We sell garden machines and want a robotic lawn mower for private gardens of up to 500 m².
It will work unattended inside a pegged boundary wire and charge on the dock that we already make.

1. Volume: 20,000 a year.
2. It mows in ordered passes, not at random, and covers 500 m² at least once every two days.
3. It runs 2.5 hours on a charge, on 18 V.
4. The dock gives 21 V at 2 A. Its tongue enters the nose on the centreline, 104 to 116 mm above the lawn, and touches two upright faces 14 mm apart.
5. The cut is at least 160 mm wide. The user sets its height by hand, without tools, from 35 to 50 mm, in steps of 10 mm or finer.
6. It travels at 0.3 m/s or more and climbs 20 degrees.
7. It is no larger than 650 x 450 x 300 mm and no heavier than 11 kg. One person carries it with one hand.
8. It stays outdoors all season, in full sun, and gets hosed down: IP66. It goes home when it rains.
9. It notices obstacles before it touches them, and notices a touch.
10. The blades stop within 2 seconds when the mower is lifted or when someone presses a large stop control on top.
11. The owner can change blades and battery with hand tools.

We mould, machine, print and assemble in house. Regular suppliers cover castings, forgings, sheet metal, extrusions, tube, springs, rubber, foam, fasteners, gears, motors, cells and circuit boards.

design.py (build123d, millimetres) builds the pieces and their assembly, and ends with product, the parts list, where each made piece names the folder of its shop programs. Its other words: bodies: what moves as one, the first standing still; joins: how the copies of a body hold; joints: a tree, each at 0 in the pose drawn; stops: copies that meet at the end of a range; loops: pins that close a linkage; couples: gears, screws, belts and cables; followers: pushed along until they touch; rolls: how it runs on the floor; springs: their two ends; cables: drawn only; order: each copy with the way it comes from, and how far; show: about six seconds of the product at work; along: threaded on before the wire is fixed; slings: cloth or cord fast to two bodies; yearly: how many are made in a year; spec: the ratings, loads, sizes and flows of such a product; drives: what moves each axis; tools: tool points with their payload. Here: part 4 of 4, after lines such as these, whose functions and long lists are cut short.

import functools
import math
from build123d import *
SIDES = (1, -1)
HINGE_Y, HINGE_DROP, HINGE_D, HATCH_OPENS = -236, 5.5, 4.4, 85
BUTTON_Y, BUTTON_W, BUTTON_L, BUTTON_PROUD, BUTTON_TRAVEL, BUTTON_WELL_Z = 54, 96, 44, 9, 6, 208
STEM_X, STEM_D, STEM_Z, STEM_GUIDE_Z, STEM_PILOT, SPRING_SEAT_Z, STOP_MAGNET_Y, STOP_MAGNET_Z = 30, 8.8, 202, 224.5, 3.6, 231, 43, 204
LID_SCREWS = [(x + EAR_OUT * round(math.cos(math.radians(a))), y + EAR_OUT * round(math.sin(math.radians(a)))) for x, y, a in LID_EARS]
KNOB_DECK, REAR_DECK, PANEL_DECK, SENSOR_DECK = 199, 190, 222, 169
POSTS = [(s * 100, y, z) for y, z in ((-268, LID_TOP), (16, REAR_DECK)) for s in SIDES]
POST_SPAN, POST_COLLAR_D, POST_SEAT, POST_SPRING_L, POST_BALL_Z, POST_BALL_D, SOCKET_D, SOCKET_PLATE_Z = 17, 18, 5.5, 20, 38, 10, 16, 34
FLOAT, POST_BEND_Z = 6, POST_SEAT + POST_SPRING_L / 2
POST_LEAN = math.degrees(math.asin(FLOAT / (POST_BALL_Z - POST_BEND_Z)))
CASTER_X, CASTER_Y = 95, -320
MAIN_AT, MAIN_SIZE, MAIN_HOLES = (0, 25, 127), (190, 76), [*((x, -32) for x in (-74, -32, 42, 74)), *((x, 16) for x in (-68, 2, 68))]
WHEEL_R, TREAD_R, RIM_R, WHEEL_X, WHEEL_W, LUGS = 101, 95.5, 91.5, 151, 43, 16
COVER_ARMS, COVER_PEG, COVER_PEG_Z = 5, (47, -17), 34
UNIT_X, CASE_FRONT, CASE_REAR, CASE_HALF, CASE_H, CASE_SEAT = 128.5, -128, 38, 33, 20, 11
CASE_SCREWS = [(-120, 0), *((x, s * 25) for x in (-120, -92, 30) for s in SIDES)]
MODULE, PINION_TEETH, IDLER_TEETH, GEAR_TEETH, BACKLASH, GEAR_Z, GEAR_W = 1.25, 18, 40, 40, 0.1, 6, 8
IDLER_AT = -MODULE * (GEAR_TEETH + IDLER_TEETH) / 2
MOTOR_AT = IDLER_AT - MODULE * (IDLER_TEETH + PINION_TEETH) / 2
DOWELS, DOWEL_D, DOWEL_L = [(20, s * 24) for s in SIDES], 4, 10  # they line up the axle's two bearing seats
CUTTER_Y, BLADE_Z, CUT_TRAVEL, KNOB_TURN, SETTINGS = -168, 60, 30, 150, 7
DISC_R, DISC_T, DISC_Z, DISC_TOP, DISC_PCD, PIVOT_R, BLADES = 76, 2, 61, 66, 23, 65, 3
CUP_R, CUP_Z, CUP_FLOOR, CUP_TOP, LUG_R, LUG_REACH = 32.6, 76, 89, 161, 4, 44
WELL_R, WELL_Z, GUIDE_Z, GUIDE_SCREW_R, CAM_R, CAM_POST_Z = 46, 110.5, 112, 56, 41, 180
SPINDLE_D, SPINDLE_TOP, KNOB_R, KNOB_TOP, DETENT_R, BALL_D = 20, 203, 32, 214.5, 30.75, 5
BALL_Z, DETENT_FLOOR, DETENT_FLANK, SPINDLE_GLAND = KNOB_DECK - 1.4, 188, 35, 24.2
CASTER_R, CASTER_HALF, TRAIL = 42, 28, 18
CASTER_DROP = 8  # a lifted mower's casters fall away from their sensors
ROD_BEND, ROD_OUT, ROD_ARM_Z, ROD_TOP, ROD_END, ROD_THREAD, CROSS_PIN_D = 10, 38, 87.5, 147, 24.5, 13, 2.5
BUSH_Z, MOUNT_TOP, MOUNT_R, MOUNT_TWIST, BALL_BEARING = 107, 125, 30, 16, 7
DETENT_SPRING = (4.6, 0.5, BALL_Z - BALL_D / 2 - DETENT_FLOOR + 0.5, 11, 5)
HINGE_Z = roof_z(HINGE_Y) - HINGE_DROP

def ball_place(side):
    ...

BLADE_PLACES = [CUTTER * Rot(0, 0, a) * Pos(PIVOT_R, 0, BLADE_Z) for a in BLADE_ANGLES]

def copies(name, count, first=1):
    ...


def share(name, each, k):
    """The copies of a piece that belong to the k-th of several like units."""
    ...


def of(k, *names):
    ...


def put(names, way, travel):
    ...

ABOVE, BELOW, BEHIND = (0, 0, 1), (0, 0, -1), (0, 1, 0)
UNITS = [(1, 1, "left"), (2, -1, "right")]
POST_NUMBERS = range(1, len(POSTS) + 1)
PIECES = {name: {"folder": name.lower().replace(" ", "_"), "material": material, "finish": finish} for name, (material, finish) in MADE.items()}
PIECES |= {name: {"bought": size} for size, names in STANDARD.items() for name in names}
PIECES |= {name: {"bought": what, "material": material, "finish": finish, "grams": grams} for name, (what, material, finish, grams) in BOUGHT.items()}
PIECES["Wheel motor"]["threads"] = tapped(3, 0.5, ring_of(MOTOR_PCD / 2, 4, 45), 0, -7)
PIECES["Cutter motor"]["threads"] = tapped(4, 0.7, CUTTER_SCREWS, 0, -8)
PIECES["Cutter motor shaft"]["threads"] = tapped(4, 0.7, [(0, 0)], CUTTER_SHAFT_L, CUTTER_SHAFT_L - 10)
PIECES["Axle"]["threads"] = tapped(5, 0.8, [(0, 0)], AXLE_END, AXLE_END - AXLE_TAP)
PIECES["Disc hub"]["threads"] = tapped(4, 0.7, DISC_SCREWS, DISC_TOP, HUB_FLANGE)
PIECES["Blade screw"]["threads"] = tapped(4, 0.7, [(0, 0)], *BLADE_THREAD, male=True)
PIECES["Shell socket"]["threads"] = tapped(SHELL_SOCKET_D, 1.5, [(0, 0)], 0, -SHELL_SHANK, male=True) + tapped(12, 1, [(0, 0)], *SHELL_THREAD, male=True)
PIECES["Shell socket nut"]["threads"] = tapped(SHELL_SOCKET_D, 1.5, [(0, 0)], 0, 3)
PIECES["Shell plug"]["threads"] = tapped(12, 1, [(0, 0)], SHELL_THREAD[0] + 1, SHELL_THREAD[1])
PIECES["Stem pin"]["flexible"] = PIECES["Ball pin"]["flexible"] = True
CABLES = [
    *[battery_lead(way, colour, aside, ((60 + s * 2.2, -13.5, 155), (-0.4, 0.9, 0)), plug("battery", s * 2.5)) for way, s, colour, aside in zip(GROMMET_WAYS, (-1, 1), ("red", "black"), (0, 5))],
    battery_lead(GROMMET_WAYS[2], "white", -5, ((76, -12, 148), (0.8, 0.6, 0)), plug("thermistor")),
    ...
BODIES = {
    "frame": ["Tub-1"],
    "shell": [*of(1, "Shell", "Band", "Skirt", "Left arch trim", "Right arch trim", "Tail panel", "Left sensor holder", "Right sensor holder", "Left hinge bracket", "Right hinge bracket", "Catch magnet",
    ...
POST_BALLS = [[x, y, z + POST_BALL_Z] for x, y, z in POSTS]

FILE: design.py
JOINTS = [
    # The spring posts bend every way: the shell also floats sideways, 6 mm at the nose and 2.5 at the side stops, and rises when it is lifted. Only its fore-and-aft float is a joint here
    *[{"name": "shell float" if k == 1 else f"post {k}", "type": "hinge", "on": "frame", "moves": f"post {k}", "at": [x, y, z + POST_BEND_Z], "axis": [-1, 0, 0], "range": [-POST_LEAN, POST_LEAN], "flexes": f"Post spring-{k}"}
      for k, (x, y, z) in enumerate(POSTS, 1)],
    {"name": "shell seat", "type": "ball", "on": "post 1", "moves": "shell", "at": POST_BALLS[0], "axis": [0, 0, 1]},
    # The catch magnets hold the hatch shut with 12 N; open, it leans past centre on its stops, and an O-ring squeezed on each pin keeps it there on a slope
    {"name": "hatch", "type": "hinge", "on": "shell", "moves": "hatch", "at": [0, HINGE_Y, HINGE_Z], "axis": [1, 0, 0], "range": [0, HATCH_OPENS], "holds_by": of(1, "Hinge O-ring", "Hatch")},
    {"name": "stop button", "type": "slide", "on": "shell", "moves": "button", "at": [0, BUTTON_Y, BUTTON_WELL_Z], "axis": [0, 0, -1], "range": [0, BUTTON_TRAVEL]},
    # The spindle's O-ring, the detent, the ramps and the cup's ribs have silicone grease
    {"name": "height knob", "type": "hinge", "on": "frame", "moves": "knob", "at": [0, CUTTER_Y, KNOB_DECK], "axis": [0, 0, 1], "range": [0, KNOB_TURN], "holds_by": ["Detent ball-1", "Height knob-1"]},
    {"name": "detent", "type": "slide", "on": "frame", "moves": "detent", "at": [0, CUTTER_Y + DETENT_R, BALL_Z], "axis": [0, 0, 1], "range": [-1, 0]},
    {"name": "cutting height", "type": "slide", "on": "frame", "moves": "cutter", "at": [0, CUTTER_Y, GUIDE_Z + 20], "axis": [0, 0, 1], "range": [-CUT_TRAVEL, 0]},
    {"name": "disc", "type": "hinge", "on": "cutter", "moves": "disc", "at": [0, CUTTER_Y, CUP_FLOOR], "axis": [0, 0, 1]},
    *[{"name": f"blade {k}", "type": "hinge", "on": "disc", "moves": f"blade {k}", "at": list(place.position), "axis": [0, 0, 1]} for k, place in enumerate(BLADE_PLACES, 1)],
]
JOINS = [  # welds are ultrasonic; the posts' springs are potted in epoxy, the pinions are set with retaining compound, and the foam seals are self-adhesive
    ["Window-1", "Lid-1", "glue"], ["LCD-1", "Display board-1", "solder"], ["Patch antenna-1", "Antenna board-1", "solder"], ["Cable grommet-1", "Tub-1", "snap"], ["Rim seal-1", "Lid-1", "glue"],
    ["Breather vent-1", "Lid-1", "glue"], ["Key mat-1", "Lid-1", "glue"], ["Battery plug-1", "Battery-1", "press"], ["Hatch gasket-1", "Belly hatch-1", "glue"], ["Handle cap-1", "Handle-1", "weld"],
    *([*of(k, a, b), how] for k in POST_NUMBERS for a, b, how in (("Post spring", "Post foot", "glue"), ("Post spring", "Post stem", "glue"), ("Post boot", "Post foot", "press"), ("Post socket", "Socket plate", "snap"))),
    ["Catch magnet-1", "Shell-1", "glue"], ["Catch magnet-2", "Hatch-1", "glue"], ["Sensor magnet-3", "Stop button-1", "glue"], ["Battery pad-1", "Tub-1", "glue"], ["Battery pad-2", "Belly hatch-1", "glue"],
    *([screw, "Tub-1", "glue"] for screw in copies("Contact screw", 2)),  # bedded in sealant
    *([nut, "Disc-1", "press"] for nut in copies("Blade standoff", BLADES)),
]
COUPLES, DRIVES, DRIVE_STEPS, CASTER_STEPS, WHEEL_STEPS = [], [], [], [], []
for k, s, side in UNITS:
    out, inward, rod = (s, 0, 0), (-s, 0, 0), f"{side.title()} caster rod-1"
    halves, outers, inners, bushes = (share(name, 2, k) for name in ("Caster half", "Ball bearing outer", "Ball bearing inner", "Stem bush"))
    BODIES |= {
        f"{side} wheel": [*of(k, "Axle", "Axle gear", "Tail bearing inner", "Wheel bearing inner", "Wheel hub", "Tyre", "Wheel cover", "Wheel disc", "Wheel washer", "Wheel screw"), *share("Cover screw", COVER_ARMS, k)],
        f"{side} idler": of(k, "Idler", "Idler bush"), f"{side} pinion": of(k, "Pinion", "Wheel motor shaft"),
        f"{side} caster": [rod, *of(k, "Stem pin", "Stem washer", "Stem nut", "Lift magnet", "Ball pin", "Ball washer", "Ball nut", "Caster spacer"), *inners],
        f"{side} ball": [*halves, *outers, f"Caster cap-{k}"],
    }
    JOINTS += [{"name": f"{side} {what}", "type": "hinge", "on": "frame", "moves": f"{side} {what}", "at": [s * (UNIT_X + GEAR_Z), y, WHEEL_R], "axis": [1, 0, 0]} for what, y in (("wheel", 0), ("idler", IDLER_AT), ("pinion", MOTOR_AT))]
    JOINTS += [{"name": f"{side} caster", "type": "turn-slide", "on": "frame", "moves": f"{side} caster", "at": [s * CASTER_X, CASTER_Y, BUSH_Z], "axis": [0, 0, 1], "range": [-CASTER_DROP, 0], "lifted": True},
               {"name": f"{side} ball", "type": "hinge", "on": f"{side} caster", "moves": f"{side} ball", "at": list(ball_place(s).position), "axis": [1, 0, 0]}]
    COUPLES += [{"follows": f"{side} idler", "drive": f"{side} wheel", "ratio": -GEAR_TEETH / IDLER_TEETH, "between": of(k, "Idler", "Axle gear")},
                {"follows": f"{side} pinion", "drive": f"{side} idler", "ratio": -IDLER_TEETH / PINION_TEETH, "between": of(k, "Pinion", "Idler")}]
    DRIVES += [{"joint": f"{side} wheel", "by": of(k, "Wheel motor", "Wheel motor shaft"), "rated": 3, "peak": 6, "speed": 216, "brake": False}]
    JOINS += [[*of(k, a, b), "press"] for a, b in (("Idler bush", "Idler"), ("Idler pin", "Motor plate"), ("Wheel bearing outer", "Gear case"), ("Axle seal", "Gear case"),
                                                   ("Wheel bearing inner", "Axle"), ("Tail bearing inner", "Axle"), ("Ultrasonic head", "Sensor sleeve"), ("Rain terminal", "Rain pin"))]
    JOINS += [[*of(k, "Case gasket", "Gear case"), "glue"], [f"Lift magnet-{k}", rod, "glue"], [f"Stop switch-{k}", "Shell-1", "glue"], [f"Bump buffer-{k}", "Shell-1", "press"],
              *([dowel, f"Gear case-{k}", "press"] for dowel in share("Plate dowel", len(DOWELS), k))]
    JOINS += [[*of(k, "Pinion", "Wheel motor shaft"), "glue"], [*of(k, "Tyre", "Wheel hub"), "overmould"], [*halves, "weld"], [f"Caster cap-{k}", halves[0], "press"], [f"Sensor sleeve-{k}", f"{side.title()} sensor holder-1", "press"],
              *([outer, half, "press"] for outer, half in zip(outers, halves)), *([bush, f"Caster mount-{k}", "press"] for bush in bushes), *([pin, rod, "press"] for pin in of(k, "Stem pin", "Ball pin")),
              [f"Sensor magnet-{k}", "Shell-1", "glue"], [f"Rain pin-{k}", "Shell-1", "press"]]
    CASTER_STEPS += [
        {"group": f"{side} ball", "steps": [{"put": halves[:1]}, put(halves[1], inward, 10), put([outers[1], inners[1]], inward, 30), put(f"Caster spacer-{k}", out, 40), put([outers[0], inners[0]], out, 30)]},
        {"group": f"{side} mount", "steps": [{"put": [f"Caster mount-{k}"]}, put(bushes[0], BELOW, 25), put(bushes[1], ABOVE, 15)]},
        {"group": f"{side} caster", "steps": [
            {"put": [rod]}, put(f"Stem pin-{k}", out, 20), put(f"Ball pin-{k}", (0, TRAIL, CASTER_R - ROD_ARM_Z), 20),
            put(f"Stem washer-{k}", ABOVE, 45), put(f"@{side} mount", ABOVE, 50), put(f"Stem nut-{k}", ABOVE, 20), put(f"Lift magnet-{k}", ABOVE, 10)]},
        put(f"@{side} caster", BELOW, 70), put(share("Mount screw", 3, k), BELOW, 20),
        put(f"Ball washer-{k}", out, 50), put(f"@{side} ball", out, 70), put(f"Ball nut-{k}", out, 25), put(f"Caster cap-{k}", out, 12)]
    DRIVE_STEPS += [
        {"group": f"{side} idler", "steps": [{"put": [f"Idler-{k}"]}, put(f"Idler bush-{k}", inward, 15)]},
        {"group": f"{side} motor", "steps": [
            {"put": [f"Motor plate-{k}"]}, put(f"Bearing wave washer-{k}", out, 15), put(f"Idler pin-{k}", out, 15), put(of(k, "Wheel motor", "Wheel motor shaft"), inward, 30),
            put(share("Wheel motor screw", 4, k), out, 15), put(f"Pinion-{k}", out, 20), put(f"@{side} idler", out, 20)]},
        # Each bearing is pressed by the ring that is tight, and the seal goes in last
        {"group": f"{side} axle", "steps": [{"put": [f"Axle-{k}"]}, put(of(k, "Wheel bearing outer", "Wheel bearing inner"), out, 50)]},
        {"group": f"{side} drive", "steps": [
            {"put": [f"Gear case-{k}"]}, put(share("Plate dowel", len(DOWELS), k), inward, 15), put(f"@{side} axle", inward, 65), put(f"Axle gear-{k}", inward, 25), put(of(k, "Tail bearing outer", "Tail bearing inner"), inward, 15),
            put(f"@{side} motor", inward, 30), put(share("Plate screw", 4, k), inward, 15), put(f"Axle seal-{k}", out, 35), put(f"Case gasket-{k}", inward, 110)]},
        put(f"@{side} drive", out, 125)]
    for ring, screw in zip(share("Case screw O-ring", len(CASE_SCREWS), k), share("Case screw", len(CASE_SCREWS), k)):  # each ring is captive on its screw
        DRIVE_STEPS += [{"group": screw, "steps": [{"put": [screw]}, put(ring, inward, 15)]}, put(f"@{screw}", out, 25)]
    WHEEL_STEPS += [
        {"group": f"{side} wheel", "steps": [{"put": [f"Wheel hub-{k}"]}, {"put": [f"Tyre-{k}"], "in_place": "poured"}, put(f"Wheel cover-{k}", out, 25), put(f"Wheel disc-{k}", inward, 45), put(share("Cover screw", COVER_ARMS, k), inward, 50)]},
        put(f"@{side} wheel", out, 60), put(f"Wheel washer-{k}", out, 20), put(f"Wheel screw-{k}", out, 30)]

ORDER = [
    {"put": ["Tub-1"]}, put(copies("Charging contact", 2), BELOW, 40), put(copies("Contact screw", 2), BELOW, 40), put(copies("Ring terminal", 2), ABOVE, 40), put(copies("Contact washer", 2), ABOVE, 40), put(copies("Contact nut", 2), ABOVE, 40),
    *CASTER_STEPS, *DRIVE_STEPS,
    put("Bellows-1", ABOVE, 90), put("Cup guide-1", ABOVE, 50), put(copies("Guide screw", 4), ABOVE, 60), put("Height sleeve-1", ABOVE, 60),
    {"group": "cutter", "steps": [{"put": ["Motor cup-1"]}, put("Motor O-ring-1", ABOVE, 80), put(of(1, "Cutter motor", "Cutter motor shaft"), ABOVE, 100), put(copies("Cutter motor screw", 4), BELOW, 25), put("Disc hub-1", BELOW, 25), put("Hub washer-1", BELOW, 15), put("Hub screw-1", BELOW, 20)]},
    put("@cutter", ABOVE, 130), put("Knob bridge-1", ABOVE, 20), put("Guard-1", BELOW, 80), put(copies("Guard screw", 4), BELOW, 40),
    {"group": "disc", "steps": [{"put": ["Disc-1"]}, put(copies("Blade standoff", BLADES), BELOW, 10), put(copies("Blade", BLADES), BELOW, 10), put(copies("Blade screw", BLADES), BELOW, 15)]},
    put("@disc", BELOW, 70), put(copies("Disc screw", 3), BELOW, 30),
    put("Cable grommet-1", ABOVE, 40), put("Main board-1", ABOVE, 40), put(copies("Main board screw", len(MAIN_HOLES)), ABOVE, 40), put("Boundary board-1", ABOVE, 50), put(copies("Boundary board screw", 3), ABOVE, 50),
    {"group": "display", "steps": [{"put": ["Display board-1"]}, put("LCD-1", ABOVE, 10)]},
    {"group": "antenna", "steps": [{"put": ["Antenna board-1"]}, put("Patch antenna-1", ABOVE, 10)]},
    {"group": "lid", "steps": [
        {"put": ["Lid-1"]}, put("Window-1", ABOVE, 10), put("Shell socket-1", ABOVE, 20), put("Shell socket nut-1", BELOW, 20), put("Breather vent-1", ABOVE, 10), put("Key mat-1", BELOW, 90), put("@display", BELOW, 80), put("@antenna", BELOW, 20), put(copies("Hall board", 2), BELOW, 30),
        put(copies("Lid board screw", 10), BELOW, 80), put(copies("Post foot", 4), ABOVE, 20), put(copies("Foot screw", 8), ABOVE, 20), put(copies("Post spring", 4), ABOVE, 20),
        put(copies("Post boot", 4), ABOVE, 35), put(copies("Post stem", 4), ABOVE, 20), put("Rim seal-1", BELOW, 20)]},
    put("@lid", ABOVE, 90), put(copies("Lid screw", len(LID_SCREWS)), ABOVE, 30),
    put("Spindle O-ring-1", ABOVE, 25), put("Detent spring-1", ABOVE, 25), put("Detent ball-1", ABOVE, 20), put("Height knob-1", ABOVE, 25), put("Knob screw-1", ABOVE, 20),
    put("Battery pad-1", BELOW, 70), put("Battery-1", BELOW, 70), put("Battery plug-1", (1, 0, 0), 8),
    {"group": "belly hatch", "steps": [{"put": ["Belly hatch-1"]}, put("Battery pad-2", ABOVE, 15), put("Hatch gasket-1", ABOVE, 15)]},
    {"group": "handle", "steps": [{"put": ["Handle-1"]}, put("Handle cap-1", ABOVE, 10)]},
    put("@belly hatch", BELOW, 20), put(copies("Belly screw", 6), BELOW, 25), put("@handle", BELOW, 30), put(copies("Handle screw", 4), BELOW, 40),
    *({"group": f"{side} sensor", "steps": [{"put": [f"{side.title()} sensor holder-1"]}, put(f"Sensor sleeve-{k}", BEHIND, 20), put(f"Ultrasonic head-{k}", BEHIND, 25)]} for k, _, side in UNITS),
    *({"group": f"socket {k}", "steps": [{"put": [f"Socket plate-{k}"]}, put(f"Post socket-{k}", BELOW, 20)]} for k in POST_NUMBERS),
    *({"group": f"{side} hinge", "steps": [{"put": [f"{side.title()} hinge bracket-1"]}, put(f"Hinge O-ring-{k}", (-s, 0, 0), 10)]} for k, s, side in UNITS),
    {"group": "hatch", "steps": [{"put": ["Hatch-1"]}, put("Catch magnet-2", BELOW, 20)]},
    {"group": "button", "steps": [{"put": ["Stop button-1"]}, put("Sensor magnet-3", BELOW, 10)]},
    {"group": "shell", "steps": [
        {"put": ["Shell-1"]}, put(["Catch magnet-1", *copies("Rain pin", 2)], ABOVE, 40), put(copies("Sensor magnet", 2), BELOW, 50), put(copies("Bump buffer", 2), BELOW, 50), put("@hatch", ABOVE, 40),
        *({"put": [f"@{side} hinge"], "path": [[s * 7, 0, 0], [0, 0, -100]]} for _, s, side in UNITS), put(copies("Bracket screw", 4), BELOW, 30),
        put("@left sensor", BELOW, 60), put("@right sensor", BELOW, 60), put(copies("Holder screw", 2), BELOW, 30),
        put(copies("Button spring", 2), ABOVE, 40), put("@button", ABOVE, 50), put(copies("Button washer", 2), BELOW, 20), put(copies("Button screw", 2), BELOW, 20),
        put([*copies("Stop switch", 2), *copies("Rain terminal", 2), "Cable splitter-1"], BELOW, 40), put("Splitter screw-1", BELOW, 30),
        *(put(f"@socket {k}", BELOW, 60) for k in POST_NUMBERS), put(copies("Socket screw", 8), BELOW, 30), put("Band-1", BELOW, 70), put(copies("Band screw", 8), BELOW, 90),
        put(of(1, "Left arch trim", "Right arch trim"), BELOW, 130), put(copies("Trim screw", 6), BELOW, 30), put("Tail panel-1", BELOW, 130), put(copies("Tail screw", 4), BELOW, 30)]},
    put("Shell plug-1", ABOVE, 20), put("@shell", ABOVE, 150), put("Skirt-1", BELOW, 110), put(copies("Skirt screw", 6), BELOW, 30),
    *WHEEL_STEPS,
]

product = {
    "name": "Robotic lawn mower",
    "yearly": 20000,
    "pieces": PIECES,
    "bodies": BODIES,
    "joins": JOINS,
    "joints": JOINTS,
    "loops": [{"between": ["shell", f"post {k}"], "type": "ball", "at": POST_BALLS[k - 1], "axis": [1, 0, 0]} for k in POST_NUMBERS[1:]],
    "couples": COUPLES,
    "drives": [*DRIVES, {"joint": "disc", "by": of(1, "Cutter motor", "Cutter motor shaft"), "rated": 0.19, "peak": 0.28, "speed": 18600, "brake": False}],
    "followers": [{"joint": "cutting height", "between": of(1, "Motor cup", "Height sleeve"), "toward": -1}, {"joint": "detent", "between": of(1, "Detent ball", "Height knob"), "toward": 1}],
    "stops": [{"joint": "hatch", "at": at, "between": of(1, "Hatch", on)} for at, on in ((0, "Shell"), (HATCH_OPENS, "Left hinge bracket"))]
    + [{"joint": "height knob", "at": at, "between": of(1, "Height sleeve", "Motor cup")} for at in (0, KNOB_TURN)]
    + [{"joint": "shell float", "at": s * POST_LEAN, "between": of(1, "Bump buffer", "Lid")} for s in SIDES]
    + [{"joint": f"{side} caster.slide", "at": at, "between": [f"{name}-{k}", bush]} for k, _, side in UNITS for at, name, bush in zip((0, -CASTER_DROP), ("Stem washer", "Stem nut"), share("Stem bush", 2, k))]
    + [{"joint": "stop button", "at": 0, "between": of(1, "Button washer", "Shell")}, {"joint": "stop button", "at": BUTTON_TRAVEL, "between": of(1, "Stop button", "Shell")}],
    "springs": [*({"copy": f"Button spring-{k}", "from": ["shell", [s * STEM_X, BUTTON_Y, BUTTON_WELL_Z]], "to": ["button", [s * STEM_X, BUTTON_Y, SPRING_SEAT_Z]]} for k, s, _ in UNITS),
                *({"copy": f"Post spring-{k}", "from": ["frame", [x, y, z + POST_SEAT]], "to": [f"post {k}", [x, y, z + POST_SEAT + POST_SPRING_L]]} for k, (x, y, z) in enumerate(POSTS, 1)),
                {"copy": "Detent spring-1", "from": ["frame", [0, CUTTER_Y + DETENT_R, DETENT_FLOOR]], "to": ["detent", [0, CUTTER_Y + DETENT_R, DETENT_FLOOR + DETENT_SPRING[2]]]}],
    "slings": [["Bellows-1", "frame", "cutter"], *([f"Post boot-{k}", "frame", f"post {k}"] for k in POST_NUMBERS)],
    "rolls": {"along": [0, -1, 0], "wheels": [*([f"{side} wheel", f"Tyre-{k}"] for k, _, side in UNITS), *([f"{side} ball", *share("Caster half", 2, k)] for k, _, side in UNITS)]},
    "tools": [{"on": "Disc-1", "at": [0, CUTTER_Y, BLADE_Z], "payload_kg": 0}],
    "cables": CABLES,
    "order": ORDER,
    "show": [{"move": {"hatch": HATCH_OPENS}, "seconds": 0.8}, {"move": {"height knob": 100}, "seconds": 0.8}, {"move": {"hatch": 0}, "seconds": 0.6},
             {"move": {"roll": 600, "disc": -2160}, "seconds": 2.2, "steady": True}, {"move": {"shell float": POST_LEAN}, "seconds": 0.2},
             {"move": {"shell float": 0, "roll": 400, "disc": -2880}, "seconds": 0.8}, {"move": {"stop button": BUTTON_TRAVEL}, "seconds": 0.3}, {"move": {"stop button": 0}, "seconds": 0.3}],
    "spec": {"size": [566, 402, 259], "grams": 9500, "volts": 18, "watts": 29, "ip": 66, "run_hours": 2.5},
}
